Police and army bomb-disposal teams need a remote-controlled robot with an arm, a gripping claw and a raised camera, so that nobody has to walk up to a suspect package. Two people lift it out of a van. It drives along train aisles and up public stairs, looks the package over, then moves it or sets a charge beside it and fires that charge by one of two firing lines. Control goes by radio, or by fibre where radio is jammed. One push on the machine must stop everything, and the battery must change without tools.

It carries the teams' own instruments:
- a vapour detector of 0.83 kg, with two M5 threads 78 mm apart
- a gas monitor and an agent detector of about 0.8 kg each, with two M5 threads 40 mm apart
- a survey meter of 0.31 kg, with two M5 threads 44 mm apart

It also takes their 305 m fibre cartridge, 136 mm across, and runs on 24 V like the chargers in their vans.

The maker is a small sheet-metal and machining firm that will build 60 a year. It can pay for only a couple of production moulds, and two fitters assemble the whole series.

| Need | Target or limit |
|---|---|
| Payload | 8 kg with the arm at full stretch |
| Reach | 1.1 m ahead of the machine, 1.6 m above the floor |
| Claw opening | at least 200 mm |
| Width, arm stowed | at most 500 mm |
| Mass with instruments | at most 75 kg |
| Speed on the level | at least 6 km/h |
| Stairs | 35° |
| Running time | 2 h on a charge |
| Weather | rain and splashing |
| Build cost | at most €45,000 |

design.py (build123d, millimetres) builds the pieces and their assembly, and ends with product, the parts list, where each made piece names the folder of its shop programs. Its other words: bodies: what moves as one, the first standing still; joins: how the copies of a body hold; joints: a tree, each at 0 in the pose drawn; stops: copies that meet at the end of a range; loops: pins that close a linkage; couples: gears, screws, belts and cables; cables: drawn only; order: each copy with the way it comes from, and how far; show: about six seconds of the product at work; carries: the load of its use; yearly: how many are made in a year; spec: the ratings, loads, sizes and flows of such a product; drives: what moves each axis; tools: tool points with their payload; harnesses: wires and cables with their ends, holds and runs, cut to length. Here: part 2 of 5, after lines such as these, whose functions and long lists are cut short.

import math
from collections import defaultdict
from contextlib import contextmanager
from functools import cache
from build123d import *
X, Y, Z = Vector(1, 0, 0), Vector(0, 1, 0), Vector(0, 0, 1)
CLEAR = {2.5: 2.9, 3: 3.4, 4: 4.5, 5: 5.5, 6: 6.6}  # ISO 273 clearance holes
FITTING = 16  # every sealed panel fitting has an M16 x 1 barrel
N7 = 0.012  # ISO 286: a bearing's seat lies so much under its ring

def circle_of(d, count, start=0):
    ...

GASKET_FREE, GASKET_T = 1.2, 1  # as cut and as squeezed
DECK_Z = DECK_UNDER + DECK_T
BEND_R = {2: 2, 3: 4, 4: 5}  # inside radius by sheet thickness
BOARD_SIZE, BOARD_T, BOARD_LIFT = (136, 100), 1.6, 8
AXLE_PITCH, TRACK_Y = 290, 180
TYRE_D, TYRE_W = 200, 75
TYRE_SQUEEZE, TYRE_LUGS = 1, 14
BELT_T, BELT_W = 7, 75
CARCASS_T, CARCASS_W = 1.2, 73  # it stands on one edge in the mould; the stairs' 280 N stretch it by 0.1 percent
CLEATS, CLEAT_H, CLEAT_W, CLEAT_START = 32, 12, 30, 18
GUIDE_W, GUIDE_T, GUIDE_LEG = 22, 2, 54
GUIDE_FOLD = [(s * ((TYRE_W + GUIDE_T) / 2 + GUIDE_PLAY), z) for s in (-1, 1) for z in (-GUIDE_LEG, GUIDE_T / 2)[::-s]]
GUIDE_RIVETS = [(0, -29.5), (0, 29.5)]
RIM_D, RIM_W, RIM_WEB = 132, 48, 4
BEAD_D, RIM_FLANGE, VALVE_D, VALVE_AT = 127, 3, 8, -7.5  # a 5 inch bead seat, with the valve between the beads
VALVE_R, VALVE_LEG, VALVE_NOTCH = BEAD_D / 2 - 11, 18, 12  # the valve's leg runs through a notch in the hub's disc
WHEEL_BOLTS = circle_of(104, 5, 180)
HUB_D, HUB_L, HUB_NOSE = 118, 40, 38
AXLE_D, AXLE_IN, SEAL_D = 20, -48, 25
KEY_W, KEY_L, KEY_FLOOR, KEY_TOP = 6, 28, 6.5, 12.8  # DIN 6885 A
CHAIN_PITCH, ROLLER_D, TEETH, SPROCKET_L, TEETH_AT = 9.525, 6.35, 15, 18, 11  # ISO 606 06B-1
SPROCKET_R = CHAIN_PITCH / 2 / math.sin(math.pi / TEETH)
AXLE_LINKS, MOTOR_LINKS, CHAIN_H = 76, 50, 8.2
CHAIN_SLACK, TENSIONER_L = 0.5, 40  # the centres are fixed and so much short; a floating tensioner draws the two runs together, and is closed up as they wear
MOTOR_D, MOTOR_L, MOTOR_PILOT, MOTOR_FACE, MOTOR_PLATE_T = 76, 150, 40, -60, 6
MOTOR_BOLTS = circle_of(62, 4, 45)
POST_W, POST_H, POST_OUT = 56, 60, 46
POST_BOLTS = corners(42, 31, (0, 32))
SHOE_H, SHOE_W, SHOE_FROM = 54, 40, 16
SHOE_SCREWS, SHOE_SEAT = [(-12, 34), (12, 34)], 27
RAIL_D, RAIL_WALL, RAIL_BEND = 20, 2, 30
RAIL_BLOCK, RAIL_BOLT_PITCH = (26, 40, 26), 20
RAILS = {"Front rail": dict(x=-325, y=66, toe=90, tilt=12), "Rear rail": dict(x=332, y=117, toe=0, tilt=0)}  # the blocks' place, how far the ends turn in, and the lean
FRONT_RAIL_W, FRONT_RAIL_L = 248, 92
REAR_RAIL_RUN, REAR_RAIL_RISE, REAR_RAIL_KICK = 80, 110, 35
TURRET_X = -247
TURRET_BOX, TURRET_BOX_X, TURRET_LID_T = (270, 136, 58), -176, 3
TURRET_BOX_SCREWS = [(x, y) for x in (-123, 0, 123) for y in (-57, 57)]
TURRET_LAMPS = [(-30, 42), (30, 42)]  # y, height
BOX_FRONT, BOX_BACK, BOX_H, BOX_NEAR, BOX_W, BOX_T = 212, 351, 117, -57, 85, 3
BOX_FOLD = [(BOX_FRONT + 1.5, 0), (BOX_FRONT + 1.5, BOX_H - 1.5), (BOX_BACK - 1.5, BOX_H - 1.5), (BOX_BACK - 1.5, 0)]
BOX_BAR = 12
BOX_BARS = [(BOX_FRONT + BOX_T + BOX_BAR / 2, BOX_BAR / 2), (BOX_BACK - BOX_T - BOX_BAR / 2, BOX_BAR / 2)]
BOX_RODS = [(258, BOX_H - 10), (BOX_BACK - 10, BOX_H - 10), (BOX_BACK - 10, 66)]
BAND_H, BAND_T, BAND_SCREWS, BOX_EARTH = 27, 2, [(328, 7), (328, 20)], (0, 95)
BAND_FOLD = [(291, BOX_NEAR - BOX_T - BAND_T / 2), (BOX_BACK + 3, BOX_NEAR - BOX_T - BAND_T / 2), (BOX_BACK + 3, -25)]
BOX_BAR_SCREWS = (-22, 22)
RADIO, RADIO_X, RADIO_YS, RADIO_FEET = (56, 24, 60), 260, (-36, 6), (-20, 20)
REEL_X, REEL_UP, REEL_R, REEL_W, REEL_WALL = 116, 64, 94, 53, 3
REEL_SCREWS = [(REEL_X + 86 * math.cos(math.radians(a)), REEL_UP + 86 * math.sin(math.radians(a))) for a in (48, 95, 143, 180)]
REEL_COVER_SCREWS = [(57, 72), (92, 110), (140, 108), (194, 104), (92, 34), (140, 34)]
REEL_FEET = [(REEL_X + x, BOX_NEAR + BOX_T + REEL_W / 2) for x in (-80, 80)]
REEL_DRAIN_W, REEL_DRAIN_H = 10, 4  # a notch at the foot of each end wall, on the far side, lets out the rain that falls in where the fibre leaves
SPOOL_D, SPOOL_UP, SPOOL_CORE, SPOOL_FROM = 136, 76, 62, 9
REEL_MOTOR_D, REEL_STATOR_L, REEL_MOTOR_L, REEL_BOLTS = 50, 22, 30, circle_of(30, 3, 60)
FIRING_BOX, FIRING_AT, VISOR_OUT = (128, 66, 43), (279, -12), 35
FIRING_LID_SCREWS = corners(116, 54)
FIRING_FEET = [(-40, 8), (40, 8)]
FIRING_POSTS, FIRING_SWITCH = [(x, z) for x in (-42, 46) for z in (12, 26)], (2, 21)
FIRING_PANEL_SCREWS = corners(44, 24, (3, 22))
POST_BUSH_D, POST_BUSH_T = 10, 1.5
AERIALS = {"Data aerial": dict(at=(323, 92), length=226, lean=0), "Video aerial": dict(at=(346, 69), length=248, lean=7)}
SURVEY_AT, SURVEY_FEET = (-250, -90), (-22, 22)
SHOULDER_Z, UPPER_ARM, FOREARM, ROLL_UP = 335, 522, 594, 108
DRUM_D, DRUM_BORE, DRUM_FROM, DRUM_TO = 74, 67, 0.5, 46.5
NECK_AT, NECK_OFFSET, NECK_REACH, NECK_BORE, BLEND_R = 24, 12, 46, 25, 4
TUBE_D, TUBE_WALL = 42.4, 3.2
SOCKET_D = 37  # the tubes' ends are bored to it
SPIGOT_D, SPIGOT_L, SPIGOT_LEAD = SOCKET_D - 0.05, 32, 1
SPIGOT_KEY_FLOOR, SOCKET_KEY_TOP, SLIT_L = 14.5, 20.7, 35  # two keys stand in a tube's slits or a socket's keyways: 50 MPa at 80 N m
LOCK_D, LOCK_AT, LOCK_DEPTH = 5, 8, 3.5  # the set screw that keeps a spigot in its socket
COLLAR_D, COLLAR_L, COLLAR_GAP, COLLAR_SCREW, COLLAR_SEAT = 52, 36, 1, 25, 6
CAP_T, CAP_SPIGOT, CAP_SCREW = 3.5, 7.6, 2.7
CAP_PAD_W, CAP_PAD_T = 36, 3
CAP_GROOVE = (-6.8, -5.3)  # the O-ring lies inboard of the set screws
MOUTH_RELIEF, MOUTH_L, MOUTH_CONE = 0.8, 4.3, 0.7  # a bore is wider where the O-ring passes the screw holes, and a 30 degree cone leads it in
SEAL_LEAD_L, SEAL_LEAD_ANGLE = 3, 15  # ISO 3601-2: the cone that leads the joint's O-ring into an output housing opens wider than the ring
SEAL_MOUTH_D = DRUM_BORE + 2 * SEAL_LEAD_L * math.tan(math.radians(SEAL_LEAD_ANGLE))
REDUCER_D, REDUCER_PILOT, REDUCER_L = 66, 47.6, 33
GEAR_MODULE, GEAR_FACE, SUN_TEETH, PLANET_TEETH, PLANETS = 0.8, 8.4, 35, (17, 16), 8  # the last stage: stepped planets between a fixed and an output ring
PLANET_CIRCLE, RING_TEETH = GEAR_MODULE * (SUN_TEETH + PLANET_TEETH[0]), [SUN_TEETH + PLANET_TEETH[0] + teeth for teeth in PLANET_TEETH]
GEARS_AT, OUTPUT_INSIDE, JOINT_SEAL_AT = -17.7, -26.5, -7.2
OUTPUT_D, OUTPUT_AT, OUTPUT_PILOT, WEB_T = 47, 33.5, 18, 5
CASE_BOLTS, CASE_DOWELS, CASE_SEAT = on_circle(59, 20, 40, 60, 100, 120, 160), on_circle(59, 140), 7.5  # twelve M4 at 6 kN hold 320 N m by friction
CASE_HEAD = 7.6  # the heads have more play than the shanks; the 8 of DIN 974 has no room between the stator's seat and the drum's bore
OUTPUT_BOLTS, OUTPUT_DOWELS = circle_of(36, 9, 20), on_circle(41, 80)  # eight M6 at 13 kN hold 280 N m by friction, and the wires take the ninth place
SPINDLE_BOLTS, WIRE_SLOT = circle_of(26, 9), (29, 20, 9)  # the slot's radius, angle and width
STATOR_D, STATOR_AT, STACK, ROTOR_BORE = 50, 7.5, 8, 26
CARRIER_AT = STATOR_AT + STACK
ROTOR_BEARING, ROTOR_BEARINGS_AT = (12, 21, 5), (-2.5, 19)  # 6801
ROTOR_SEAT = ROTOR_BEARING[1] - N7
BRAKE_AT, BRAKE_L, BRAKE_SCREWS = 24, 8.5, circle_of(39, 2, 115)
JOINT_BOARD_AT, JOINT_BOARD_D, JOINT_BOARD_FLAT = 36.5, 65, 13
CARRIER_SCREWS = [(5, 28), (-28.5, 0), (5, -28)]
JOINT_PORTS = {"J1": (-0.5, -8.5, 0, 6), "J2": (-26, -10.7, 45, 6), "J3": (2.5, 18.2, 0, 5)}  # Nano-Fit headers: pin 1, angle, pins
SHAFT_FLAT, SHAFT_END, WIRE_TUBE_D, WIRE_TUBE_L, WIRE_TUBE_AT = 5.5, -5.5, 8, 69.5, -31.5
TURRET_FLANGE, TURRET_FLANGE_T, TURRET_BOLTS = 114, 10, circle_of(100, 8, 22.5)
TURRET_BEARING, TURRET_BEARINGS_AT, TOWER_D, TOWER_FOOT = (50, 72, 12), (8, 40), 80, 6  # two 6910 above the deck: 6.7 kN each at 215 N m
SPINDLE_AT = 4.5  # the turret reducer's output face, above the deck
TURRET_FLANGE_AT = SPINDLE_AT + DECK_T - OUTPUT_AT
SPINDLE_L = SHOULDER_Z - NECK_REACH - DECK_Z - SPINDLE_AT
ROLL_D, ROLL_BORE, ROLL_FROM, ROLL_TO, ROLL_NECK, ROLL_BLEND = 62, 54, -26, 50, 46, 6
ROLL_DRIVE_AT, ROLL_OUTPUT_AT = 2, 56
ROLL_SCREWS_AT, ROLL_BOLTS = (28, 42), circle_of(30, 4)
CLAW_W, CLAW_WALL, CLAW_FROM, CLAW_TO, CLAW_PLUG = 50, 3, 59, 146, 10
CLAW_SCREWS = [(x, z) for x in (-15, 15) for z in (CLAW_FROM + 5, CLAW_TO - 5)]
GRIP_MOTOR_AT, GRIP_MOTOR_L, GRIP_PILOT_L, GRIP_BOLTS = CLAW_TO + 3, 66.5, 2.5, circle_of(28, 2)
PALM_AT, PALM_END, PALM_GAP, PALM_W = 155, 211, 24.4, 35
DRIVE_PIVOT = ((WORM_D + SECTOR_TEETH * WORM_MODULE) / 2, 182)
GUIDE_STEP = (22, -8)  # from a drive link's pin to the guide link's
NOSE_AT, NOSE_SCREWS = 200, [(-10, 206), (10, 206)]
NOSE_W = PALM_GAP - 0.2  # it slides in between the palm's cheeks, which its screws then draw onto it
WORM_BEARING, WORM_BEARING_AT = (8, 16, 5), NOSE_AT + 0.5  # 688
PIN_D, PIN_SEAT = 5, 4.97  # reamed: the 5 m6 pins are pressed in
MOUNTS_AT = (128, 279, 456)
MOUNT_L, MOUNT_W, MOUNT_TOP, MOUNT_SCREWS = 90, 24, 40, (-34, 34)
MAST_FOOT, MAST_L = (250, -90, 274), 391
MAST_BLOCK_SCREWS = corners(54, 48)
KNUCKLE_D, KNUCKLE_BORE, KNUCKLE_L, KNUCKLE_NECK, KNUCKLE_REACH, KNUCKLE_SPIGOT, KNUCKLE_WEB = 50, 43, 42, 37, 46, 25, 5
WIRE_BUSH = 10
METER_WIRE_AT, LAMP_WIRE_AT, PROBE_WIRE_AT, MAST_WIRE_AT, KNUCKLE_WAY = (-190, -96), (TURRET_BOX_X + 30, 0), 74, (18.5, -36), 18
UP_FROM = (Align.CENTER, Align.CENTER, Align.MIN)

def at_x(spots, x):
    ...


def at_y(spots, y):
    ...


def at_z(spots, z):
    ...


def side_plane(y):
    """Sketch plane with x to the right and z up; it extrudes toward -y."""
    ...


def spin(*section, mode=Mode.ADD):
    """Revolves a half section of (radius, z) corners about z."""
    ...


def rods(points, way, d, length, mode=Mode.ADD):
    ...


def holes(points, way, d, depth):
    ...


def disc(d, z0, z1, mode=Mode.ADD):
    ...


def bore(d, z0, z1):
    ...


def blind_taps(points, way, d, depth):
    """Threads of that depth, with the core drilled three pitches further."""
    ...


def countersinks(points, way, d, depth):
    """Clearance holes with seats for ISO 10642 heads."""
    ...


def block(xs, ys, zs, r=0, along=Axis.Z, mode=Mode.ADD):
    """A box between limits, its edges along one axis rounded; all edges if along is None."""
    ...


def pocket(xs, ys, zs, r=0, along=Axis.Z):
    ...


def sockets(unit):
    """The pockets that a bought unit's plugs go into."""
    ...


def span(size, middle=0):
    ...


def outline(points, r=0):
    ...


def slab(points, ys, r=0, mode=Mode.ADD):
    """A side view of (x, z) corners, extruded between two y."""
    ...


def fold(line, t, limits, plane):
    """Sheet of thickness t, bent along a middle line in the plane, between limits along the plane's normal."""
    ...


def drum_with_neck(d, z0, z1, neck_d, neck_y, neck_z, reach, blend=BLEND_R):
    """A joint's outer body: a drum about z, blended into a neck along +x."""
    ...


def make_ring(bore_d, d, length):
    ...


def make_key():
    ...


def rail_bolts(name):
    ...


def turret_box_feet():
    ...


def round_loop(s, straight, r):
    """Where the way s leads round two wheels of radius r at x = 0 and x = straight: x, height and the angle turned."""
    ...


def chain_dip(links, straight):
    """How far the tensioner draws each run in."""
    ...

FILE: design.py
@cache
def make_chain(links, straight):
    """Straight-sided roller chain; each row of plates is drawn as one band"""
    wrap, run, dip, slope = math.pi * SPROCKET_R, (links - TEETH) / 2, chain_dip(links, straight), (straight - TENSIONER_L) / 2
    ways = [min(k, run) * straight / run + max(k - run, 0) * wrap * 2 / TEETH + lap * (straight + wrap) for lap in (0, 1) for k in range(links // 2)]
    rollers = [(x, h - math.copysign(dip, h) * max(0, min(x, straight - x, slope)) / slope, -2.9) for x, h, _ in (round_loop(s, straight, SPROCKET_R) for s in ways)]
    with BuildPart() as chain:
        with BuildSketch(Plane.XY.offset(2.9), Plane.XY.offset(-5.3)):
            for r, mode in zip(span(CHAIN_H, SPROCKET_R)[::-1], (Mode.ADD, Mode.SUBTRACT)):
                with BuildLine():
                    for s, x in ((-1, 0), (1, straight)):
                        Polyline((0, s * r), (slope, s * (r - dip)), (straight - slope, s * (r - dip)), (straight, s * r))
                        ThreePointArc((x, r), (x + s * r, 0), (x, -r))
                make_face(mode=mode)
        extrude(amount=2.4)
        rods(rollers, Z, ROLLER_D, 5.8)
    return chain.part


@cache
def make_chain_tensioner(links, straight):
    """One of its two like halves: a shoe outside one run, and the notched strap that catches the other shoe."""
    inside, side = SPROCKET_R - chain_dip(links, straight) + CHAIN_H / 2, 6
    outside = inside + 6
    with BuildPart() as half:
        block(span(TENSIONER_L + 5), (inside, outside), span(2 * side), 2.5)
        extrude(Plane.YZ * outline([(outside, side), (-outside, side), (-outside, side - 0.5), (-outside - 2, side), (-outside - 2, side + 1.4), (outside, side + 1.4)]), 6, both=True)
    return half.part


@cache
def make_track_gearmotor():
    r = MOTOR_D / 2
    with BuildPart() as motor:
        spin((0, -MOTOR_L), (r - 6, -MOTOR_L), (r - 6, 20 - MOTOR_L), (r - 1, 20 - MOTOR_L), (r - 1, -46), (r, -46), (r, 0), (MOTOR_PILOT / 2, 0), (MOTOR_PILOT / 2, 4), (0, 4))
        bore(25.2, -16, 4)
        holes(at_z(MOTOR_BOLTS, 0), -Z, 6, 12)
    return motor.part


@cache
def make_track_gearmotor_shaft():
    seat = AXLE_IN - MOTOR_FACE
    with BuildPart() as shaft:
        disc(25, -15.9, seat)
        disc(AXLE_D, seat, seat + SPROCKET_L)
        block((KEY_FLOOR, KEY_FLOOR + KEY_W), span(KEY_W), (seat + 1, seat + SPROCKET_L - 1))
    return shaft.part


@cache
def make_wheel_hub():
    r, end, face = AXLE_D / 2, HUB_L / 2, -RIM_WEB / 2
    with BuildPart() as hub:
        spin((r + 0.5, -end), (18, -end), (18, -12), (20, -10), (HUB_D / 2 - 1, -10), (HUB_D / 2, -9), (HUB_D / 2, face), (HUB_NOSE / 2, face), (HUB_NOSE / 2, end - 1), (HUB_NOSE / 2 - 1, end),
             (r, end), (r, 0.5 - end))
        pocket((0, KEY_TOP), span(KEY_W), span(HUB_L))
        pocket((VALVE_R - VALVE_NOTCH / 2, HUB_D), span(VALVE_NOTCH), span(HUB_L), 5)
        holes(at_z(WHEEL_BOLTS, face), -Z, 6, 8)
    return hub.part


@cache
def rim_blank():
    r, end, web, boss = BEAD_D / 2, RIM_W / 2, RIM_WEB / 2, HUB_NOSE / 2 + 0.15
    flange = [(r - 3.3, end), (RIM_D / 2, end), (RIM_D / 2, end - RIM_FLANGE + 0.3), (r, end - RIM_FLANGE)]
    with BuildPart() as rim:
        with BuildSketch(Plane.XZ) as section:
            Polygon((boss, -web), (r - 3.8, -web), *[(u, -v) for u, v in flange], *flange[::-1], (r - 3.8, web), (boss + 4, web), (boss + 3.6, 18), (boss + 0.35, 18), align=None)
            fillet([v for v in section.vertices() if math.isclose(abs(v.Y), web) and v.X > boss + 1], 1)
        revolve(axis=Axis.Z)
        for angle in range(0, 360, 72):
            rib = Rot(0, 0, angle) * (Plane.YZ.offset(boss + 2) * outline([(-1.5, web), (1.5, web), (1.1, 15), (-1.1, 15)]))
            extrude(rib, r - boss - 4, dir=X.rotate(Axis.Z, angle))
        with Locations(*at_z(WHEEL_BOLTS, -web)):
            Cone(CLEAR[6] / 2, CLEAR[6] / 2 + 0.1, RIM_WEB, align=UP_FROM, mode=Mode.SUBTRACT)
    return rim.part


@cache
def make_wheel_rim():
    with BuildPart() as rim:
        add(rim_blank())
        holes([(BEAD_D / 2 + 1, 0, VALVE_AT)], -X, VALVE_D, 7)
    return rim.part


@cache
def make_tyre_valve():
    """It is bent toward the wheel's inner face"""
    with BuildPart() as valve:
        rods([(BEAD_D / 2 - 0.5, 0, VALVE_AT)], -X, VALVE_D + 0.4, 14)
        rods([(VALVE_R, 0, VALVE_AT)], -Z, 6, VALVE_LEG)
        rods([(VALVE_R, 0, VALVE_AT - VALVE_LEG)], -Z, 9, 9)
    return valve.part


@cache
def make_tyre(lugs=0):
    r, bead, half, seat = TYRE_D / 2 + TYRE_SQUEEZE, BEAD_D / 2 - 0.2, TYRE_W / 2, RIM_W / 2 - RIM_FLANGE
    wall = [(bead, seat), (RIM_D / 2, seat + 0.3), (RIM_D / 2, RIM_W / 2), (RIM_D / 2 + 3, half - 5), (RIM_D / 2 + 12, half - 1), (RIM_D / 2 + 13, half), (r, half)]
    air = [(bead - 1, seat - 7), (bead + 5, seat - 5), (bead + 17, half - 6), (r - 8, half - 6)]
    with BuildPart() as tyre:
        with BuildSketch(Plane.XZ):
            for side, shoulder, mode in ((wall, 21, Mode.ADD), (air, 12, Mode.SUBTRACT)):
                section = outline([(u, -v) for u, v in side] + side[::-1])
                add(section.fillet_2d(shoulder, section.vertices().group_by(Axis.X)[-1]), mode=mode)
        revolve(axis=Axis.Z)
        if lugs:
            with PolarLocations(r - 5, lugs, 10):
                with Locations(*[Pos(0, 0, s * (half - 7)) * Rot(0, -40 * s, 0) for s in (-1, 1)]):
                    Box(7, 18, 30, mode=Mode.SUBTRACT)
    return tyre.part


def track_place(k, lift):
    """The place of cleat number k (fractions lie between cleats), lift outside the belt's inner face, z outward."""
    middle = TYRE_D / 2 + BELT_T / 2
    x, h, angle = round_loop(CLEAT_START + k * (4 * AXLE_PITCH + 2 * math.pi * middle) / CLEATS, 2 * AXLE_PITCH, middle)
    return Pos(x - AXLE_PITCH, 0, h) * Rot(0, angle, 0) * Pos(0, 0, lift - BELT_T / 2)


@cache
def carcass_blank():
    with BuildPart() as carcass:
        with BuildSketch(Plane.XZ.offset(-BELT_W / 2)):
            SlotCenterToCenter(2 * AXLE_PITCH, TYRE_D + BELT_T + CARCASS_T)
            SlotCenterToCenter(2 * AXLE_PITCH, TYRE_D + BELT_T - CARCASS_T, mode=Mode.SUBTRACT)
        extrude(amount=CARCASS_W)
    return carcass.part


@cache
def track_blank():
    cleat = outline([(-CLEAT_W / 2 - 1, -2), (CLEAT_W / 2 + 1, -2), (9, CLEAT_H), (-9, CLEAT_H)])
    cleat = side_plane(-BELT_W / 2) * cleat.fillet_2d(6, cleat.vertices().group_by(Axis.Y)[-1])
    groove = side_plane(-BELT_W / 2) * outline([(-2.5, -1), (2.5, -1), (1, 1.2), (-1, 1.2)])
    with BuildPart() as track:
        with BuildSketch(Plane.XZ):
            SlotCenterToCenter(2 * AXLE_PITCH, TYRE_D + 2 * BELT_T)
            SlotCenterToCenter(2 * AXLE_PITCH, TYRE_D, mode=Mode.SUBTRACT)
        extrude(amount=BELT_W / 2, both=True)
        extrude([track_place(k, BELT_T) * cleat for k in range(CLEATS)], BELT_W, dir=Y)
        extrude([track_place(k + part, 0) * groove for k in range(CLEATS) for part in (-0.3, 0, 0.3)], BELT_W, dir=Y, mode=Mode.SUBTRACT)  # they shed water from under the tyres
    return track.part


def rivet_holes():
    with Locations(*[track_place(k - 0.5, BELT_T / 2) * Pos(x, y) for k in range(0, CLEATS, 2) for x, y in GUIDE_RIVETS]):
        Cylinder(2.05, BELT_T + 2, mode=Mode.SUBTRACT)


@cache
def make_track():
    with BuildPart() as track:
        add(track_blank())
        add(carcass_blank(), mode=Mode.SUBTRACT)
        rivet_holes()
    return track.part


@cache
def make_track_carcass():
    with BuildPart() as carcass:
        add(carcass_blank())
        rivet_holes()
    return carcass.part


@cache
def make_track_guide():
    with BuildPart() as guide:
        fold(GUIDE_FOLD, GUIDE_T, span(GUIDE_W), Plane.YZ)
        block(span(GUIDE_W), span(100), (-GUIDE_LEG, 20), 8, Axis.Y, Mode.INTERSECT)
        with BuildSketch(Plane.XZ):
            with Locations((0, -29)):
                SlotOverall(34, 8, rotation=90)
        extrude(amount=50, both=True, mode=Mode.SUBTRACT)
        holes(at_z(GUIDE_RIVETS, 0), Z, 4.1, GUIDE_T)
    return guide.part


@cache
def make_skid_post():
    """It stands out along +y from the hull's side, its underside level with the belly."""
    with BuildPart() as post:
        block(span(POST_W), (0, POST_OUT), (0, POST_H), 5, Axis.Y)
        pocket(span(26), (0, POST_OUT - 6), (22, POST_H - 6), 7, Axis.Y)
        holes(at_y(POST_BOLTS, 0), Y, CLEAR[5], POST_OUT)
        blind_taps(at_z(SHOE_SCREWS, 0), Z, 6, 14)
    return post.part


@cache
def make_skid_nut_plate():
    with BuildPart() as plate:
        block(span(POST_W), (-5, 0), (9, POST_H - 5), 5, Axis.Y)
        holes(at_y(POST_BOLTS, 0), -Y, 5, 5)
    return plate.part


@cache
def make_skid_shoe():
    with BuildPart() as shoe:
        slab([(-48, 0), (-68, 12 - SHOE_H), (-56, -SHOE_H), (56, -SHOE_H), (68, 12 - SHOE_H), (48, 0)], (SHOE_FROM, SHOE_FROM + SHOE_W), 5)
        holes(at_z(SHOE_SCREWS, 0), -Z, CLEAR[6], SHOE_H)
        holes(at_z(SHOE_SCREWS, -SHOE_H), Z, 19, SHOE_H - SHOE_SEAT)
    return shoe.part


# ---------------------------------------------------------------- rails and deck fittings


def rail_line(name):
    """Corners of a rail's middle line; it reaches along +x from its two blocks."""
    y, end = -RAILS[name]["y"], RAIL_BLOCK[1] / 2
    if name == "Front rail":
        half = [Vector(0, y + end), Vector(0, -FRONT_RAIL_W / 2), Vector(FRONT_RAIL_L, -FRONT_RAIL_W / 2)]
    else:
        half = [Vector(-end, y), Vector(REAR_RAIL_RUN, y), Vector(REAR_RAIL_RUN, y) + X.rotate(Axis.Y, -REAR_RAIL_KICK) * REAR_RAIL_RISE]
    return half + [Vector(p.X, -p.Y, p.Z) for p in half[::-1]]


def rail_tube(name):
    line = rail_line(name)
    upright = Z.rotate(Axis.Y, RAILS[name]["tilt"])
    with BuildPart() as rail:
        with BuildLine():
            FilletPolyline(*line, radius=RAIL_BEND)
        with BuildSketch(Plane(line[0], z_dir=line[1] - line[0])):
            Circle(RAIL_D / 2)
            Circle(RAIL_D / 2 - RAIL_WALL, mode=Mode.SUBTRACT)
        sweep()
        holes([Vector(x - RAILS[name]["x"], y) + upright * RAIL_D for x, y in rail_bolts(name)], -upright, CLEAR[5], 2 * RAIL_D)
    return rail.part


@cache
def make_front_rail():
    return rail_tube("Front rail")


@cache
def make_rear_rail():
    return rail_tube("Rear rail")


@cache
def make_rail_block():
    width, length, height = RAIL_BLOCK
    with BuildPart() as part:
        block(span(width), span(length), (0, height), 4, Axis.Y)
        holes([(0, -length / 2, height / 2)], Y, RAIL_D + 0.2, length)
        holes([(0, y, 0) for y in span(RAIL_BOLT_PITCH)], Z, CLEAR[5], height)
    return part.part


def turret_box_outline(z0, z1):
    length, width, _ = TURRET_BOX
    x, y = length / 2, width / 2
    near = [(-x, -y), (20, -y), (28, 5 - y), (52, 5 - y), (60, -y), (x, -y)]
    extrude(Plane.XY.offset(z0) * outline(near + [(u, -v) for u, v in near[::-1]], 12), z1 - z0, dir=Z)


def turret_box_walls(height):
    near = [(-130, -46), (-112, -46), (-112, -63), (-12, -63), (-12, -50), (12, -50), (12, -58), (112, -58), (112, -46), (130, -46)]
    turret_box_outline(0, height)
    with BuildSketch(mode=Mode.PRIVATE) as room:
        Polygon(*near, *[(u, -v) for u, v in near[::-1]], align=None)
        offset(amount=-8.5, kind=Kind.INTERSECTION)
        offset(amount=8.5)
    extrude(room.sketch, height, dir=Z, mode=Mode.SUBTRACT)


@cache
def make_turret_gasket():
    with BuildPart() as gasket:
        turret_box_walls(GASKET_FREE)
        holes(at_z(TURRET_BOX_SCREWS, 0), Z, CLEAR[4], GASKET_FREE)
    return gasket.part


@cache
def make_turret_box():
    length, _, height = TURRET_BOX
    with BuildPart() as box:
        turret_box_walls(height)
        blind_taps(at_z(TURRET_BOX_SCREWS, height), -Z, 4, 9)
        blind_taps([(x - TURRET_BOX_X, y, 0) for x, y in turret_box_feet()], Z, 5, 12)
        holes(at_x(TURRET_LAMPS, -length / 2), X, FITTING, 8)
    return box.part


@cache
def make_turret_lid():
    with BuildPart() as lid:
        turret_box_outline(0, TURRET_LID_T)
        holes([(TURRET_X - TURRET_BOX_X, 0, 0)], Z, OUTPUT_D + 1, TURRET_LID_T)
        holes(at_z(TURRET_BOX_SCREWS, 0), Z, CLEAR[4], TURRET_LID_T)
    return lid.part


def firing_feet():
    return [(FIRING_AT[0] + x, FIRING_AT[1] + y) for x, y in FIRING_FEET]


@cache
def make_equipment_box():
    with BuildPart() as box:
        fold(BOX_FOLD, BOX_T, (-BOX_NEAR - BOX_W, -BOX_NEAR), Plane.XZ)
        holes(at_z(firing_feet(), BOX_H), -Z, 4, BOX_T)
        holes(at_z([FIRING_AT], BOX_H), -Z, 20, BOX_T)
        holes(at_x([BOX_EARTH], BOX_BACK), -X, 4, BOX_T)
    return box.part


@cache
def make_box_bar():
    with BuildPart() as bar:
        block(span(BOX_BAR), span(BOX_W), span(BOX_BAR))
        holes([(0, y, -BOX_BAR / 2) for y in BOX_BAR_SCREWS], Z, 5, BOX_BAR)
        for s in (-1, 1):
            blind_taps([(0, s * BOX_W / 2, 0)], Y * -s, 4, 11)
    return bar.part


@cache
def make_near_box_plate():
    """It closes the equipment box and runs on forward over the reel's hub."""
    with BuildPart() as plate:
        with BuildSketch(side_plane(0)) as shape:
            Polygon((48, 24), (BOX_FRONT, 24), (BOX_FRONT, 0), (BOX_BACK, 0), (BOX_BACK, BOX_H), (48, BOX_H), align=None)
            fillet(shape.vertices().group_by(Axis.X)[0], 42)
            fillet(shape.vertices().group_by(Axis.X)[-1].sort_by(Axis.Y)[-1], BEND_R[BOX_T] + BOX_T)
        extrude(amount=BOX_T)
        holes(at_y(BOX_RODS + REEL_COVER_SCREWS, 0), -Y, CLEAR[4], BOX_T)
        countersinks(at_y(BOX_BARS, -BOX_T), Y, 4, BOX_T)
        holes(at_y(BAND_SCREWS + [(MAST_FOOT[0] + x, MAST_FOOT[2] - DECK_Z + z) for x, z in MAST_BLOCK_SCREWS], 0), -Y, 4, BOX_T)
    return plate.part


@cache
def make_box_band():
    with BuildPart() as band:
        fold(BAND_FOLD, BAND_T, (0, BAND_H), Plane.XY)
        holes(at_y(BAND_SCREWS, BOX_NEAR - BOX_T), -Y, CLEAR[4], BAND_T)
    return band.part


@cache
def make_far_box_plate():
    with BuildPart() as plate:
        block((BOX_FRONT, BOX_BACK), (0, BOX_T), (0, BOX_H))
        fillet(plate.edges().filter_by(Axis.Y).group_by(Axis.Z)[-1], BEND_R[BOX_T] + BOX_T)
        holes(at_y(BOX_BARS + BOX_RODS, 0), Y, CLEAR[4], BOX_T)
    return plate.part


def reel_frame(y):
    """On the spool's axis, with x toward the cable's hole."""
    return Plane((REEL_X, y, SPOOL_UP), x_dir=(-1, 0, -0.3), z_dir=Y).location


def reel_arch(inset, ys, mode=Mode.ADD):
    r = REEL_R - inset
    arch = Edge.make_three_point_arc((REEL_X + r, REEL_UP), (REEL_X, REEL_UP + r), (REEL_X - r, REEL_UP))
    foot = Wire.make_polygon([(REEL_X - r, REEL_UP), (REEL_X - r, inset), (REEL_X + r, inset), (REEL_X + r, REEL_UP)], close=False)
    extrude(side_plane(ys[0]) * Face(Wire([arch, *foot.edges()])), ys[1] - ys[0], dir=Y, mode=mode)


@cache
def make_reel_case():
    with BuildPart() as case:
        reel_arch(0, (0, REEL_W))
        reel_arch(REEL_WALL, (0, REEL_W), Mode.SUBTRACT)
        rods(at_y(REEL_SCREWS, 0), Y, 12, REEL_W)
        for x, _ in REEL_FEET:
            block(span(24, x), span(14, REEL_W / 2), (0, 14))
        holes(at_y(REEL_SCREWS, 0), Y, 3.3, 13)
        holes(at_y(REEL_SCREWS, REEL_W), -Y, 3.3, 13)
        holes([(x, REEL_W / 2, 0) for x, _ in REEL_FEET], Z, 3.3, 14)
        holes([(REEL_X - REEL_R, 8, 50)], X, 10, 2 * REEL_WALL)  # the motor's cable
        pocket((REEL_X + 4, REEL_X + 40), (SPOOL_FROM, REEL_W - 4), span(30, REEL_UP + REEL_R - 5), 6)  # the fibre pays out here
        for x in span(2 * REEL_R, REEL_X):
            pocket(span(2 * REEL_WALL, x), (REEL_W - REEL_DRAIN_W, REEL_W), (REEL_WALL, REEL_WALL + REEL_DRAIN_H))
    return case.part


@cache
def make_reel_cheek():
    with BuildPart() as cheek:
        reel_arch(0, (0, BOX_T))
        holes(at_y(REEL_SCREWS, 0), Y, CLEAR[4], BOX_T)
        holes(at_y(REEL_COVER_SCREWS, 0), Y, 4, BOX_T)
        countersinks([(reel_frame(0) * Pos(bolt)).position for bolt in REEL_BOLTS], Y, 3, BOX_T)
    return cheek.part


@cache
def make_reel_cover():
    """The far cheek, which comes off for the spool"""
    with BuildPart() as cover:
        reel_arch(0, (0, BOX_T))
        holes(at_y(REEL_SCREWS, 0), Y, CLEAR[4], BOX_T)
    return cover.part


@cache
def make_reel_motor(z0, z1, face):
    """Stator or rotor, with the threads in its outer face."""
    with BuildPart() as motor:
        disc(REEL_MOTOR_D, z0, z1)
        holes(at_z(REEL_BOLTS, face - 6), Z, 3, 12)
    return motor.part


@cache
def make_fibre_spool():
    r, core, end = SPOOL_D / 2, SPOOL_CORE / 2, REEL_W - 1.5
    with BuildPart() as spool:
        spin((core, SPOOL_FROM), (r, SPOOL_FROM), (r, SPOOL_FROM + 2), (r - 8, SPOOL_FROM + 2), (r - 8, end - 2), (r, end - 2), (r, end), (core, end), (core, REEL_MOTOR_L + 3), (9, REEL_MOTOR_L + 3),
             (9, REEL_MOTOR_L), (core, REEL_MOTOR_L))
        holes(at_z(REEL_BOLTS, REEL_MOTOR_L), Z, CLEAR[3], 3)
        sockets("Fibre spool")
    return spool.part


@cache
def make_radio(name):
    with BuildPart() as radio:
        block(span(RADIO[0]), span(RADIO[1]), (0, RADIO[2]), 3)
        for x in range(-20, 21, 8):
            pocket(span(4, x), span(RADIO[1]), (RADIO[2] - 5, RADIO[2]))
        holes([(x, 0, 0) for x in RADIO_FEET], Z, 5, 9)
        sockets(name)
    return radio.part


def firing_box_walls(floor, height):
    length, width, _ = FIRING_BOX
    block(span(length), span(width), (0, height), 6)
    pocket(span(length - 22), span(width - 8), (floor, height), 6.5)


@cache
def make_firing_gasket():
    with BuildPart() as gasket:
        firing_box_walls(0, GASKET_FREE)
        holes(at_z(FIRING_LID_SCREWS, 0), Z, CLEAR[4], GASKET_FREE)
    return gasket.part


@cache
def make_firing_box():
    length, width, height = FIRING_BOX
    with BuildPart() as box:
        firing_box_walls(3, height)
        pocket((-24, 30), (-width / 2, 1 - width / 2), (5, height - 4), 3.5, Axis.Y)  # the switch's panel
        blind_taps(at_z(FIRING_LID_SCREWS, height), -Z, 4, 8)
        holes(at_z(FIRING_FEET, 0), Z, CLEAR[4], 3)
        bore(20, 0, 3)
        holes(at_y(FIRING_POSTS, -width / 2), Y, POST_BUSH_D, 9)
        holes(at_y(FIRING_PANEL_SCREWS, -width / 2), Y, 3, 4)
        for z in (12, 26):
            pocket((length / 2 - 1.5, length / 2), span(40), span(8, z), 3.5, Axis.X)
        holes(at_y([FIRING_SWITCH], -width / 2), Y, FITTING, 4)
    return box.part


@cache
def make_firing_lid():
    length, width, _ = FIRING_BOX
    with BuildPart() as lid:
        near = [(-length / 2 - VISOR_OUT, 8 - width / 2), (-length / 2, -width / 2), (length / 2, -width / 2)]
        extrude(outline(near + [(u, -v) for u, v in near[::-1]], 6), 6)
        pocket((-length / 2 - 26, -length / 2 - 8), span(34), (0, 6), 6)  # the tether runs through this eye
        holes(at_z(FIRING_LID_SCREWS, 0), Z, CLEAR[4], 6)
    return lid.part


def fitting(head_d, head_h, barrel_l=18):
    """The common part of the panel fittings: the panel's face is z = 0."""
    spin((0, -barrel_l), (FITTING / 2, -barrel_l), (FITTING / 2, 0), (head_d / 2, 0), (head_d / 2, head_h - 1), (head_d / 2 - 1, head_h), (0, head_h))


@cache
def make_lamp():
    with BuildPart() as lamp:
        fitting(20, 4, 14)
        spin((0, 4), (7.5, 4), (5, 6), (0, 7))
        sockets("Lamp")
    return lamp.part


@cache
def make_drive_camera():
    with BuildPart() as camera:
        fitting(28, 12)
        bore(12, 10, 12)
        holes(at_z(circle_of(19, 6), 12), -Z, 3, 1)  # infrared lamps
        sockets("Drive camera")
    return camera.part


@cache
def make_speaker():
    with BuildPart() as speaker:
        fitting(44, 14)
        holes(at_z(circle_of(28, 8) + circle_of(12, 3), 14), -Z, 5, 2)
        sockets("Speaker")
    return speaker.part


@cache
def make_microphone():
    with BuildPart() as microphone:
        fitting(20, 6)
        bore(10, 5, 6)
        sockets("Microphone")
    return microphone.part


@cache
def make_socket(name):
    with BuildPart() as socket:
        fitting(22, 3)
        disc(16, 3, 13)
        bore(12, 6, 13)
        sockets(name)
    return socket.part


@cache
def make_main_switch():
    with BuildPart() as switch:
        fitting(22, 7)
        block(span(4), span(16), (7, 19), 1.5)
        sockets("Main switch")
    return switch.part


@cache
def make_stop_button():
    with BuildPart() as button:
        fitting(24, 26)
        spin((0, 26), (7, 26), (7, 36), (14, 38), (14, 45), (10, 49), (0, 50))
        sockets("Stop button")
    return button.part


@cache
def make_arming_switch():
    with BuildPart() as switch:
        fitting(19, 2, 14)
        slab([(-10, 2), (22, 2), (22, 8), (4, 15), (-10, 15)], span(16), 2)  # guard
    return switch.part


@cache
def make_binding_post():
    with BuildPart() as post:
        spin((0, -10), (3, -10), (3, 0), (5, 0), (5, 2), (3, 2), (3, 4), (5.5, 4), (5.5, 10), (4, 11), (0, 11))
    return post.part


@cache
def make_post_bush():
    """It keeps a firing post off the box's metal"""
    with BuildPart() as bush:
        disc(POST_BUSH_D, -6, 0)
        disc(13, 0, POST_BUSH_T)
        bore(6, -6, POST_BUSH_T)
    return bush.part


@cache
def make_deck_plug():
    """Right-angle circular connector; its cable leaves along +x."""
    with BuildPart() as plug:
        fitting(27, 20, 12)
        with BuildLine(Plane.XZ):
            FilletPolyline((0, 20), (0, 56), (22, 56), radius=14)
        with BuildSketch(Plane.XY.offset(20)):
            Circle(10)
        sweep()
        sockets("Deck plug")
    return plug.part


@cache
def make_aerial(name):
    way = Z.rotate(Axis.Y, AERIALS[name]["lean"])
    with BuildPart() as aerial:
        fitting(20, 14, 12)
        disc(15, 14, 44)
        rods([(0, 0, 40)], way, 12, AERIALS[name]["length"] - 40)
        fillet(aerial.edges().sort_by(Axis.Z)[-1], 3)
        sockets(name)
    return aerial.part


@cache
def make_survey_meter():
    with BuildPart() as meter:
        block(span(72), span(36), (0, 74), 6, Axis.Y)
        block((6, 36), span(32), (60, 114), 7, None)
        rods([(-10, 0, 74)], Z, 16, 16)
        pocket((-8, 12), (-18, -17), (36, 52))
        rods([(-31, -18, z) for z in (34, 50, 66)], -Y, 5, 1.5)  # case screws
        holes([(x, 0, 0) for x in SURVEY_FEET], Z, 5, 9)
    return meter.part


# ---------------------------------------------------------------- arm joints


def cap_screw_spots(d, end):
    """The set screws that hold a drum's cap: point on the drum and way in."""
    return [(Vector(x, y, end - CAP_SCREW), Vector(-x, -y, 0).normalized()) for x, y in circle_of(d, 2, 90)]


def cap_mouth(d, bore_d, end, way=1):
    """The relieved end of a drum's bore, with the threads for the cap's set screws."""
    r, wide = bore_d / 2, (bore_d + MOUTH_RELIEF) / 2
    spin(*[(u, end - way * v) for u, v in ((0, 0), (wide, 0), (wide, MOUTH_L), (r, MOUTH_L + MOUTH_CONE), (0, MOUTH_L + MOUTH_CONE))], mode=Mode.SUBTRACT)
    for point, inward in cap_screw_spots(d, end + (1 - way) * CAP_SCREW):
        holes([point - inward], inward, 3, 6)


def spigot_keys(offset):
    return [Plane((NECK_REACH + SPIGOT_L / 2, offset, NECK_AT + s * (SPIGOT_KEY_FLOOR - KEY_FLOOR)), x_dir=Z * s, z_dir=X).location for s in (1, -1)]


def joint_shell(offset, bore_to):
    """Drum, neck and the spigot that enters an arm tube."""
    end = NECK_REACH + SPIGOT_L
    add(drum_with_neck(DRUM_D, DRUM_FROM, DRUM_TO, TUBE_D, offset, NECK_AT, NECK_REACH))
    rods([(NECK_REACH, offset, NECK_AT)], X, SPIGOT_D, SPIGOT_L - SPIGOT_LEAD)
    with Locations(Plane((end - SPIGOT_LEAD, offset, NECK_AT), z_dir=X).location):
        Cone(SPIGOT_D / 2, SPIGOT_D / 2 - SPIGOT_LEAD, SPIGOT_LEAD, align=UP_FROM)
    holes([(end, offset, NECK_AT)], -X, NECK_BORE, end - bore_to)
    for at in spigot_keys(offset):
        add(at * make_key(), mode=Mode.SUBTRACT)
    holes([(NECK_REACH + LOCK_AT, offset + SPIGOT_D / 2, NECK_AT)], -Y, LOCK_D + 0.1, LOCK_DEPTH)
    cap_mouth(DRUM_D, DRUM_BORE, DRUM_TO)


def motor_room():
    """Pilot for the reducer, seat for the stator, and the room for brake and board."""
    bore(REDUCER_PILOT, DRUM_FROM, STATOR_AT)
    bore(STATOR_D + 0.05, STATOR_AT, CARRIER_AT)
    bore(DRUM_BORE, CARRIER_AT, DRUM_TO)
    holes(at_z(CASE_BOLTS, DRUM_FROM), Z, CLEAR[4], CASE_SEAT - DRUM_FROM)
    holes(at_z(CASE_BOLTS, CASE_SEAT), Z, CASE_HEAD, CARRIER_AT - CASE_SEAT)
    holes(at_z(CASE_DOWELS, DRUM_FROM), Z, 4, 6)
    blind_taps(at_z(CARRIER_SCREWS, CARRIER_AT), -Z, 3, 8.5)


@cache
def make_drive_housing():
    with BuildPart() as housing:
        joint_shell(-NECK_OFFSET, 26)
        motor_room()
    return housing.part


@cache
def make_turret_housing():
    """It hangs from the deck by a flange, with the reducer inside its skirt."""
    with BuildPart() as housing:
        disc(DRUM_D, TURRET_FLANGE_AT, DRUM_TO)
        disc(TURRET_FLANGE, TURRET_FLANGE_AT, TURRET_FLANGE_AT + TURRET_FLANGE_T)
        bore(DRUM_BORE, TURRET_FLANGE_AT, DRUM_FROM)
        motor_room()
        holes(at_z(TURRET_BOLTS, TURRET_FLANGE_AT), Z, 6, TURRET_FLANGE_T)
    return housing.part


@cache
def make_turret_tower():
    """It holds the spindle's two bearings, which take the arm's overturning moment off the reducer."""
    seat, r = (TURRET_BEARING[1] - 2 * N7) / 2, TOWER_D / 2
    low, top = (z + TURRET_BEARING[2] for z in TURRET_BEARINGS_AT)
    with BuildPart() as tower:
        spin((seat + 0.5, 0), (TURRET_FLANGE / 2, 0), (TURRET_FLANGE / 2, TOWER_FOOT), (r + 2, TOWER_FOOT), (r, TOWER_FOOT + 2), (r, top), (seat + 0.5, top), (seat, top - 0.5), (seat, TURRET_BEARINGS_AT[1]),
             (seat - 2.5, TURRET_BEARINGS_AT[1]), (seat - 2.5, low), (seat, low), (seat, 0.5))
        holes(at_z(TURRET_BOLTS, 0), Z, CLEAR[6], TOWER_FOOT)
    return tower.part


def output_bolts(offset):
    return OUTPUT_BOLTS[1:] if offset > 0 else OUTPUT_BOLTS[:-1]


def wire_slot(offset):
    return Rot(0, 0, math.copysign(WIRE_SLOT[1], offset))

def output_web(z, bolts, d):
    """Holes in a web that lies on the reducer's output from z upward."""
    bore(OUTPUT_PILOT + 0.04, z, z + WEB_T)
    holes(at_z(bolts, z), Z, CLEAR[d], WEB_T)
    holes(at_z(OUTPUT_DOWELS, z), Z, 4, WEB_T)


def output_housing(offset):
    radius, _, width = WIRE_SLOT
    with BuildPart() as housing:
        joint_shell(offset, 22)
        bore(DRUM_BORE, DRUM_FROM, OUTPUT_AT)
        with Locations((0, 0, DRUM_FROM)):
            Cone(SEAL_MOUTH_D / 2, DRUM_BORE / 2, SEAL_LEAD_L, align=UP_FROM, mode=Mode.SUBTRACT)
        bore(DRUM_BORE, OUTPUT_AT + WEB_T, DRUM_TO)
        output_web(OUTPUT_AT, output_bolts(offset), 6)
        with BuildSketch(Plane.XY.offset(OUTPUT_AT)):
            with Locations(wire_slot(offset) * Pos(radius - 3, 0)):
                SlotCenterToCenter(5, width)
        extrude(amount=WEB_T, mode=Mode.SUBTRACT)
    return housing.part


@cache
def make_output_housing():
    return output_housing(-NECK_OFFSET)


@cache
def make_shoulder_output_housing():
    return output_housing(NECK_OFFSET)


@cache
def make_turret_spindle():
    """It stands on the turret reducer's output, z = 0, and takes the shoulder's spigot."""
    r, socket, seat = OUTPUT_D / 2, SOCKET_D / 2, TURRET_BEARING[0] / 2
    low, high = TURRET_BEARINGS_AT[0] - SPINDLE_AT, TURRET_BEARINGS_AT[1] + TURRET_BEARING[2] - SPINDLE_AT
    with BuildPart() as spindle:
        spin((0, 0), (seat + 2, 0), (seat + 2, low), (seat, low), (seat, high - 0.5), (seat - 0.5, high), (r, high),
             (r, SPINDLE_L - 2), (r - 2, SPINDLE_L), (socket + 0.5, SPINDLE_L), (socket, SPINDLE_L - 0.5), (socket, WEB_T), (0, WEB_T))
        output_web(0, SPINDLE_BOLTS, 5)
        pocket(span(KEY_W), span(2 * SOCKET_KEY_TOP), (SPINDLE_L - SPIGOT_L, SPINDLE_L))
        holes([(0, 0, SPINDLE_L - LOCK_AT)], X, LOCK_D, r + 1)
    return spindle.part


@cache
def make_turret_seal():
    """A V-ring as it is sold: it is stretched onto the spindle, and the lid presses its lip down."""
    r = 0.98 * OUTPUT_D / 2
    with BuildPart() as seal:
        spin((r, 0), (r + 5, 0), (r + 5, 2.4), (r + 2, 2.8), (r + 5.5, 4.8), (r + 5, 5.6), (r, 3.6))
    return seal.part


def drum_cap(d, bore_d, height, edge):
    """A cap on a drum's end, z = 0, with an O-ring groove and a land for the set screws on its spigot."""
    r, spigot, (low, high) = d / 2, bore_d / 2 - 0.05, CAP_GROOVE
    with BuildPart() as cap:
        spin((0, height), (r, height), (r, 0), (spigot, 0), (spigot, high), (spigot - 0.75, high), (spigot - 0.75, low), (spigot, low), (spigot, 0.3 - CAP_SPIGOT), (spigot - 0.3, -CAP_SPIGOT),
             (spigot - 2, -CAP_SPIGOT), (spigot - 2, 1.5), (0, 1.5))
        fillet(cap.edges().filter_by(GeomType.CIRCLE).sort_by(Axis.Z)[-1], edge)
    return cap.part


@cache
def make_joint_cap():
    return drum_cap(DRUM_D, DRUM_BORE, CAP_T, 3)


@cache
def make_shoulder_cap():
    """A raised pad carries the line of the neck up over it."""
    with BuildPart() as pad:
        block((-CAP_PAD_W / 2, DRUM_D), span(CAP_PAD_W), (CAP_T, CAP_T + CAP_PAD_T), CAP_PAD_W / 2 - 0.5)
        disc(DRUM_D - 7, CAP_T, CAP_T + CAP_PAD_T, Mode.INTERSECT)
        add(make_joint_cap())
    return pad.part


@cache
def make_roll_cap():
    return drum_cap(ROLL_D, ROLL_BORE, CAP_T, 3)


@cache
def make_knuckle_cap():
    return drum_cap(KNUCKLE_D, KNUCKLE_BORE, 9, 8.5)


@cache
def make_reducer_case():
    r, ring, hub, (low, high) = REDUCER_D / 2, GEAR_MODULE * RING_TEETH[0] / 2 + 0.1, OUTPUT_D / 2 + 0.2, span(3.3, JOINT_SEAL_AT)
    with BuildPart() as case:
        spin((hub, -REDUCER_L), (r - 3, -REDUCER_L), (r, 3 - REDUCER_L), (r, low), (r - 1.5, low), (r - 1.5, high), (r, high), (r, DRUM_FROM), (REDUCER_PILOT / 2 - 0.02, DRUM_FROM), (REDUCER_PILOT / 2 - 0.02, 2.5),
             (ROTOR_SEAT / 2, 2.5), (ROTOR_SEAT / 2, -2.5), (25.7, -2.5), (25.7, -9.1), (ring, -9.1), (ring, GEARS_AT), (31.2, GEARS_AT), (31.2, -28.7), (27, -28.7), (27, -32.2), (hub, -32.2))
        holes(at_z(CASE_BOLTS, DRUM_FROM), -Z, 4, 5.5)
        rods(at_z(CASE_DOWELS, DRUM_FROM), Z, 3.96, 5)
    return case.part


@cache
def make_reducer_bearing():
    """The crossed rollers, which run in races ground into case and output."""
    with BuildPart() as rollers:
        spin((OUTPUT_D / 2 + 0.03, -32.2), (27, -32.2), (27, -28.7), (OUTPUT_D / 2 + 0.03, -28.7))
    return rollers.part


@cache
def make_reducer_output():
    """The wires leave by a flared mouth in its pilot."""
    ring, tube, mouth = GEAR_MODULE * RING_TEETH[1] / 2 + 0.1, WIRE_TUBE_D / 2, -OUTPUT_AT - 2
    with BuildPart() as output:
        spin((tube + 0.03, WIRE_TUBE_AT), (tube - 0.5, WIRE_TUBE_AT), (tube, mouth + 2), (tube + 2, mouth), (OUTPUT_PILOT / 2 - 0.5, mouth), (OUTPUT_PILOT / 2, mouth + 0.5), (OUTPUT_PILOT / 2, -OUTPUT_AT),
             (OUTPUT_D / 2, -OUTPUT_AT), (OUTPUT_D / 2, -28.5), (31, -28.5), (31, GEARS_AT - 0.2), (ring, GEARS_AT - 0.2), (ring, OUTPUT_INSIDE), (tube + 0.03, OUTPUT_INSIDE))
        holes(at_z(OUTPUT_BOLTS, -OUTPUT_AT), Z, 6, 7)
        holes(at_z(SPINDLE_BOLTS, -OUTPUT_AT), Z, 5, 7)
        rods(at_z(OUTPUT_DOWELS, -OUTPUT_AT), -Z, 3.96, 4.5)
    return output.part


@cache
def make_reducer_planets():
    """Suns and planets of the three stages, without their teeth."""
    first, second = SHAFT_END - 0.2, GEARS_AT + GEAR_FACE
    with BuildPart() as planets:
        disc(16.4, first, -2.8)
        rods(at_z(circle_of(33.6, 3), first), Z, 17.6, 2.5)
        disc(13.2, second, first)
        rods(at_z(circle_of(32, 3, 60), second + 0.4), Z, 19.2, 3)
        disc(GEAR_MODULE * SUN_TEETH + 0.4, GEARS_AT, second)
        for teeth, way in zip(PLANET_TEETH, (Z, -Z)):
            rods(at_z(circle_of(PLANET_CIRCLE, PLANETS), GEARS_AT), way, GEAR_MODULE * teeth, GEAR_FACE)
        bore(22, GEARS_AT, second - 2)
        bore(WIRE_TUBE_D + 1, GEARS_AT, first)
        bore(ROTOR_BEARING[0], first, 0)
        block((SHAFT_FLAT, 7), span(6), (first, -3))
    return planets.part


@cache
def make_motor_stator():
    with BuildPart() as stator:
        spin((17.5, 0), (18.8, 0), (18.8, -3), (19.8, -4), (22.4, -4), (23.4, -3), (23.4, 0), (STATOR_D / 2, 0), (STATOR_D / 2, STACK), (23.4, STACK), (23.4, STACK + 3), (22.4, STACK + 4),
             (19.8, STACK + 4), (18.8, STACK + 3), (18.8, STACK), (17.5, STACK))
        with Locations((0, 0, -4), (0, 0, STACK + 4)):
            with PolarLocations(21, 18, 10):
                Box(7, 0.8, 6, mode=Mode.SUBTRACT)  # between the coils
    return stator.part


def make_motor_rotor():
    return make_ring(ROTOR_BORE, 33.8, STACK + 4)


@cache
def make_rotor_shaft():
    r, seat = ROTOR_BEARING[0] / 2, ROTOR_BORE / 2 - 0.02
    front, back = ROTOR_BEARINGS_AT[0] + ROTOR_BEARING[2], ROTOR_BEARINGS_AT[1]
    with BuildPart() as shaft:
        spin((4.5, SHAFT_END), (r - 0.3, SHAFT_END), (r, SHAFT_END + 0.3), (r, front), (7.2, front), (7.2, 3.5), (14, 3.5), (14, STATOR_AT - 2), (seat, STATOR_AT - 2), (seat, 17), (seat - 0.5, 17.5), (7.2, 17.5), (7.2, back),
             (r, back), (r, 34), (r - 0.3, 34.3), (4.5, 34.3))
        pocket((SHAFT_FLAT, 7), span(10), (SHAFT_END, -2.8))  # drives the sun
        pocket((SHAFT_FLAT, 7), span(10), (BRAKE_AT + 1, 35))  # drives the brake disc
    return shaft.part


@cache
def make_motor_carrier():
    """It centres in the drum, and carries the rear bearing, the brake and the board."""
    seat = ROTOR_BEARINGS_AT[1]
    with BuildPart() as carrier:
        spin((ROTOR_SEAT / 2, seat), (13, seat), (13, 20.5), (24.5, 20.5), (24.5, CARRIER_AT), (DRUM_BORE / 2 - 0.03, CARRIER_AT), (DRUM_BORE / 2 - 0.03, BRAKE_AT), (ROTOR_SEAT / 2, BRAKE_AT))
        rods(at_z(CARRIER_SCREWS, BRAKE_AT), Z, 6.5, JOINT_BOARD_AT - BRAKE_AT)
        pocket((16, 40), span(80), (0, 50))  # wires pass here
        holes(at_z(CARRIER_SCREWS, CARRIER_AT), Z, CLEAR[3], 30)
        holes(at_z(BRAKE_SCREWS, BRAKE_AT), -Z, 2.5, 4)
    return carrier.part


@cache
def make_brake_body():
    with BuildPart() as body:
        spin((9.3, 0), (16, 0), (16, BRAKE_L), (9.3, BRAKE_L), (9.3, 7.5), (14.2, 7.5), (14.2, 5.8), (9.3, 5.8))
        rods(at_z(BRAKE_SCREWS, 0), Z, 8, 2.5)
        holes(at_z(BRAKE_SCREWS, 0), Z, CLEAR[2.5], 2.5)
    return body.part


@cache
def make_brake_disc():
    with BuildPart() as brake:
        spin((6.02, 2), (8.5, 2), (8.5, 5.9), (14, 5.9), (14, 7.4), (6.02, 7.4))
        block((SHAFT_FLAT, 7), span(6), (2, 7.4))
    return brake.part


def make_wire_tube():
    return make_ring(WIRE_TUBE_D - 1, WIRE_TUBE_D, WIRE_TUBE_L)


@cache
def make_joint_board():
    with BuildPart() as board:
        disc(JOINT_BOARD_D, 0, BOARD_T)
        pocket((JOINT_BOARD_FLAT, 40), span(80), (0, BOARD_T))
        bore(WIRE_TUBE_D + 1.5, 0, BOARD_T)
        holes(at_z(CARRIER_SCREWS, 0), Z, 3.2, BOARD_T)
        holes([(Pos(x, y) * Rot(0, 0, angle) * Pos(7.18, -2.5 * k)).position for x, y, angle, pins in JOINT_PORTS.values() for k in (0, pins - 1)], Z, 1.7, BOARD_T)  # the headers' pegs
    return board.part


def lock_pin_spots(length):
    return [((0, 0, LOCK_AT), -X), ((0, 0, length - LOCK_AT), X)]


def arm_tube(length):
    """Along z; the two slits at each end let the collar close it, and take the spigot's keys."""
    disc(TUBE_D, 0, length)
    bore(TUBE_D - 2 * TUBE_WALL, 0, length)
    for z in (0, length):
        bore(SOCKET_D, *span(2 * SPIGOT_L + 2, z))
        pocket(span(KEY_W + 0.1), span(2 * TUBE_D), span(2 * SLIT_L, z), 2, Axis.Y)
    for spot, way in lock_pin_spots(length):
        holes([spot], way, CLEAR[LOCK_D], TUBE_D)


@cache
def make_upper_arm_tube():
    with BuildPart() as tube:
        arm_tube(UPPER_ARM - 2 * NECK_REACH)
    return tube.part


@cache
def make_forearm_tube():
    with BuildPart() as tube:
        arm_tube(FOREARM - 2 * NECK_REACH)
        holes([(0, 0, z + s - NECK_REACH) for z in MOUNTS_AT for s in MOUNT_SCREWS], X, 4, TUBE_D)
        holes([(0, 0, MOUNTS_AT[1] - NECK_REACH)], X, WIRE_BUSH, TUBE_D)
    return tube.part


def collar_half():
    """The half on the -y side of a tube along z."""
    end, ear = COLLAR_L / 2, COLLAR_SCREW + 4.5
    disc(COLLAR_D, -end, end)
    extrude(Plane.XY.offset(-end) * outline([(-ear, 0), (-ear, -8), (-17.7, -19), (17.7, -19), (ear, -8), (ear, 0)]), COLLAR_L, dir=Z)
    spin((TUBE_D / 2, -end), (24, -end), (31, 7 - end), (31, end - 7), (24, end), (TUBE_D / 2, end), mode=Mode.INTERSECT)
    pocket(span(80), (-COLLAR_GAP / 2, 40), span(COLLAR_L))


@cache
def make_collar_front():
    with BuildPart() as collar:
        collar_half()
        holes([(x, 0, 0) for x in span(2 * COLLAR_SCREW)], -Y, CLEAR[4], COLLAR_SEAT)
        holes([(x, -COLLAR_SEAT, 0) for x in span(2 * COLLAR_SCREW)], -Y, 7.5, 20)
    return collar.part


@cache
def make_collar_back():
    with BuildPart() as collar:
        collar_half()
        holes([(x, 0, 0) for x in span(2 * COLLAR_SCREW)], -Y, 4, 20)
    return collar.part


# ---------------------------------------------------------------- roll drive and claw


@cache
def make_roll_housing():
    """About the roll axis; its neck points down, +x, over the wrist's spigot."""
    reach = ROLL_UP - NECK_REACH
    with BuildPart() as housing:
        add(drum_with_neck(ROLL_D, ROLL_FROM, ROLL_TO, ROLL_NECK, 0, 0, reach, ROLL_BLEND))
        bore(ROLL_BORE, ROLL_FROM, ROLL_TO)
        holes([(reach, 0, 0)], -X, SOCKET_D, SPIGOT_L + 0.5)
        holes([(reach, 0, 0)], -X, NECK_BORE, reach)
        pocket((reach - SPIGOT_L, reach), span(2 * SOCKET_KEY_TOP), span(KEY_W))
        holes([(reach - LOCK_AT, 0, 0)], -Z, LOCK_D, ROLL_NECK)
        for way in (-X, Y):
            holes([(0, 0, z) for z in ROLL_SCREWS_AT], way, CLEAR[4], ROLL_D)
        holes([(0, 0, -10)], -X, 8, ROLL_D)  # the aiming camera's wires
        cap_mouth(ROLL_D, ROLL_BORE, ROLL_FROM, -1)
    return housing.part


@cache
def make_roll_actuator():
    with BuildPart() as case:
        disc(ROLL_BORE - 0.06, ROLL_DRIVE_AT, ROLL_TO)
        disc(ROLL_D, ROLL_TO, ROLL_TO + 3)
        bore(12.5, ROLL_DRIVE_AT, ROLL_TO)
        bore(40.2, ROLL_TO - 4, ROLL_TO + 3)
        for way in (-X, Y):
            holes([Vector(0, 0, z) + way * 18 for z in ROLL_SCREWS_AT], way, 4, 10)
        sockets("Roll actuator")
    return case.part


@cache
def make_roll_output():
    with BuildPart() as output:
        disc(40, ROLL_TO - 3.9, ROLL_OUTPUT_AT)
        bore(8, ROLL_TO - 4, ROLL_OUTPUT_AT)
        holes(at_z(ROLL_BOLTS, ROLL_OUTPUT_AT), -Z, 4, 8)
    return output.part


@cache
def make_slip_ring_body(d, length):
    with BuildPart() as body:
        disc(d, 0, length)
        bore(d / 2 + 0.1, 3, length)
    return body.part


@cache
def make_slip_ring_rotor(d, length, neck_d, neck_l):
    with BuildPart() as rotor:
        disc(d / 2, 3.1, length + 0.2)
        disc(neck_d, length + 0.2, length + neck_l)
    return rotor.part


def claw_plug(z0, z1):
    """The end of a block that enters the claw's square tube, with the threads for the tube's screws."""
    size = CLAW_W - 2 * CLAW_WALL - 0.3
    block(span(size), span(size), (z0, z1), 3)
    for s in (-1, 1):
        blind_taps(at_y([p for p in CLAW_SCREWS if z0 < p[1] < z1], s * size / 2), Y * -s, 3, 6)


@cache
def make_claw_base():
    with BuildPart() as base:
        block(span(CLAW_W), span(CLAW_W), (ROLL_OUTPUT_AT - 2, CLAW_FROM), 4)
        claw_plug(CLAW_FROM, CLAW_FROM + CLAW_PLUG)
        bore(40.04, ROLL_OUTPUT_AT - 2, ROLL_OUTPUT_AT)
        bore(18, ROLL_OUTPUT_AT, CLAW_FROM + CLAW_PLUG)
        holes(at_z(ROLL_BOLTS, ROLL_OUTPUT_AT), Z, CLEAR[4], 20)
        holes(at_z(ROLL_BOLTS, ROLL_OUTPUT_AT + 6), Z, 8, 20)
    return base.part


@cache
def make_claw_body():
    with BuildPart() as body:
        block(span(CLAW_W), span(CLAW_W), (CLAW_FROM, CLAW_TO), 4)
        pocket(span(CLAW_W - 2 * CLAW_WALL), span(CLAW_W - 2 * CLAW_WALL), (CLAW_FROM, CLAW_TO), 1)
        holes(at_y(CLAW_SCREWS, -CLAW_W / 2), Y, CLEAR[3], CLAW_W)
        holes([(0, 0, PROBE_WIRE_AT)], -X, 8, CLAW_W)
    return body.part


def finger_pivots():
    x, z = DRIVE_PIVOT
    return [(x, z), (x + GUIDE_STEP[0], z + GUIDE_STEP[1])]


@cache
def make_palm():
    half = [(40, PALM_AT), (68, PALM_AT + 9), (68, DRIVE_PIVOT[1]), (18, PALM_END)]
    with BuildPart() as palm:
        slab(half + [(-x, z) for x, z in half[::-1]], span(PALM_W))
        fillet([e for e in palm.edges().filter_by(Axis.Y) if e.center().Z > PALM_AT + 1], 6)
        pocket(span(150), span(PALM_GAP), (PALM_AT, PALM_END))
        block(span(CLAW_W), span(CLAW_W), (CLAW_TO, PALM_AT), 4)
        claw_plug(CLAW_TO - CLAW_PLUG, CLAW_TO)
        bore(36.4, CLAW_TO - CLAW_PLUG, GRIP_MOTOR_AT)
        bore(22.04, GRIP_MOTOR_AT, PALM_AT)
        holes(at_z(GRIP_BOLTS, GRIP_MOTOR_AT), Z, CLEAR[3], PALM_AT - GRIP_MOTOR_AT)
        holes([(s * x, -PALM_W / 2, z) for x, z in finger_pivots() for s in (-1, 1)], Y, PIN_D + 0.1, PALM_W)
        holes(at_y(NOSE_SCREWS, -PALM_W / 2), Y, CLEAR[3], PALM_W)
    return palm.part


@cache
def make_nose_block():
    with BuildPart() as nose:
        block(span(28), span(NOSE_W), (NOSE_AT, PALM_END), 2)
        bore(WORM_BEARING[1] - N7, NOSE_AT, WORM_BEARING_AT + WORM_BEARING[2])
        bore(13, NOSE_AT, WORM_BEARING_AT + WORM_BEARING[2] + 1.5)
        for s in (-1, 1):
            blind_taps(at_y(NOSE_SCREWS, s * NOSE_W / 2), Y * -s, 3, 6)
    return nose.part
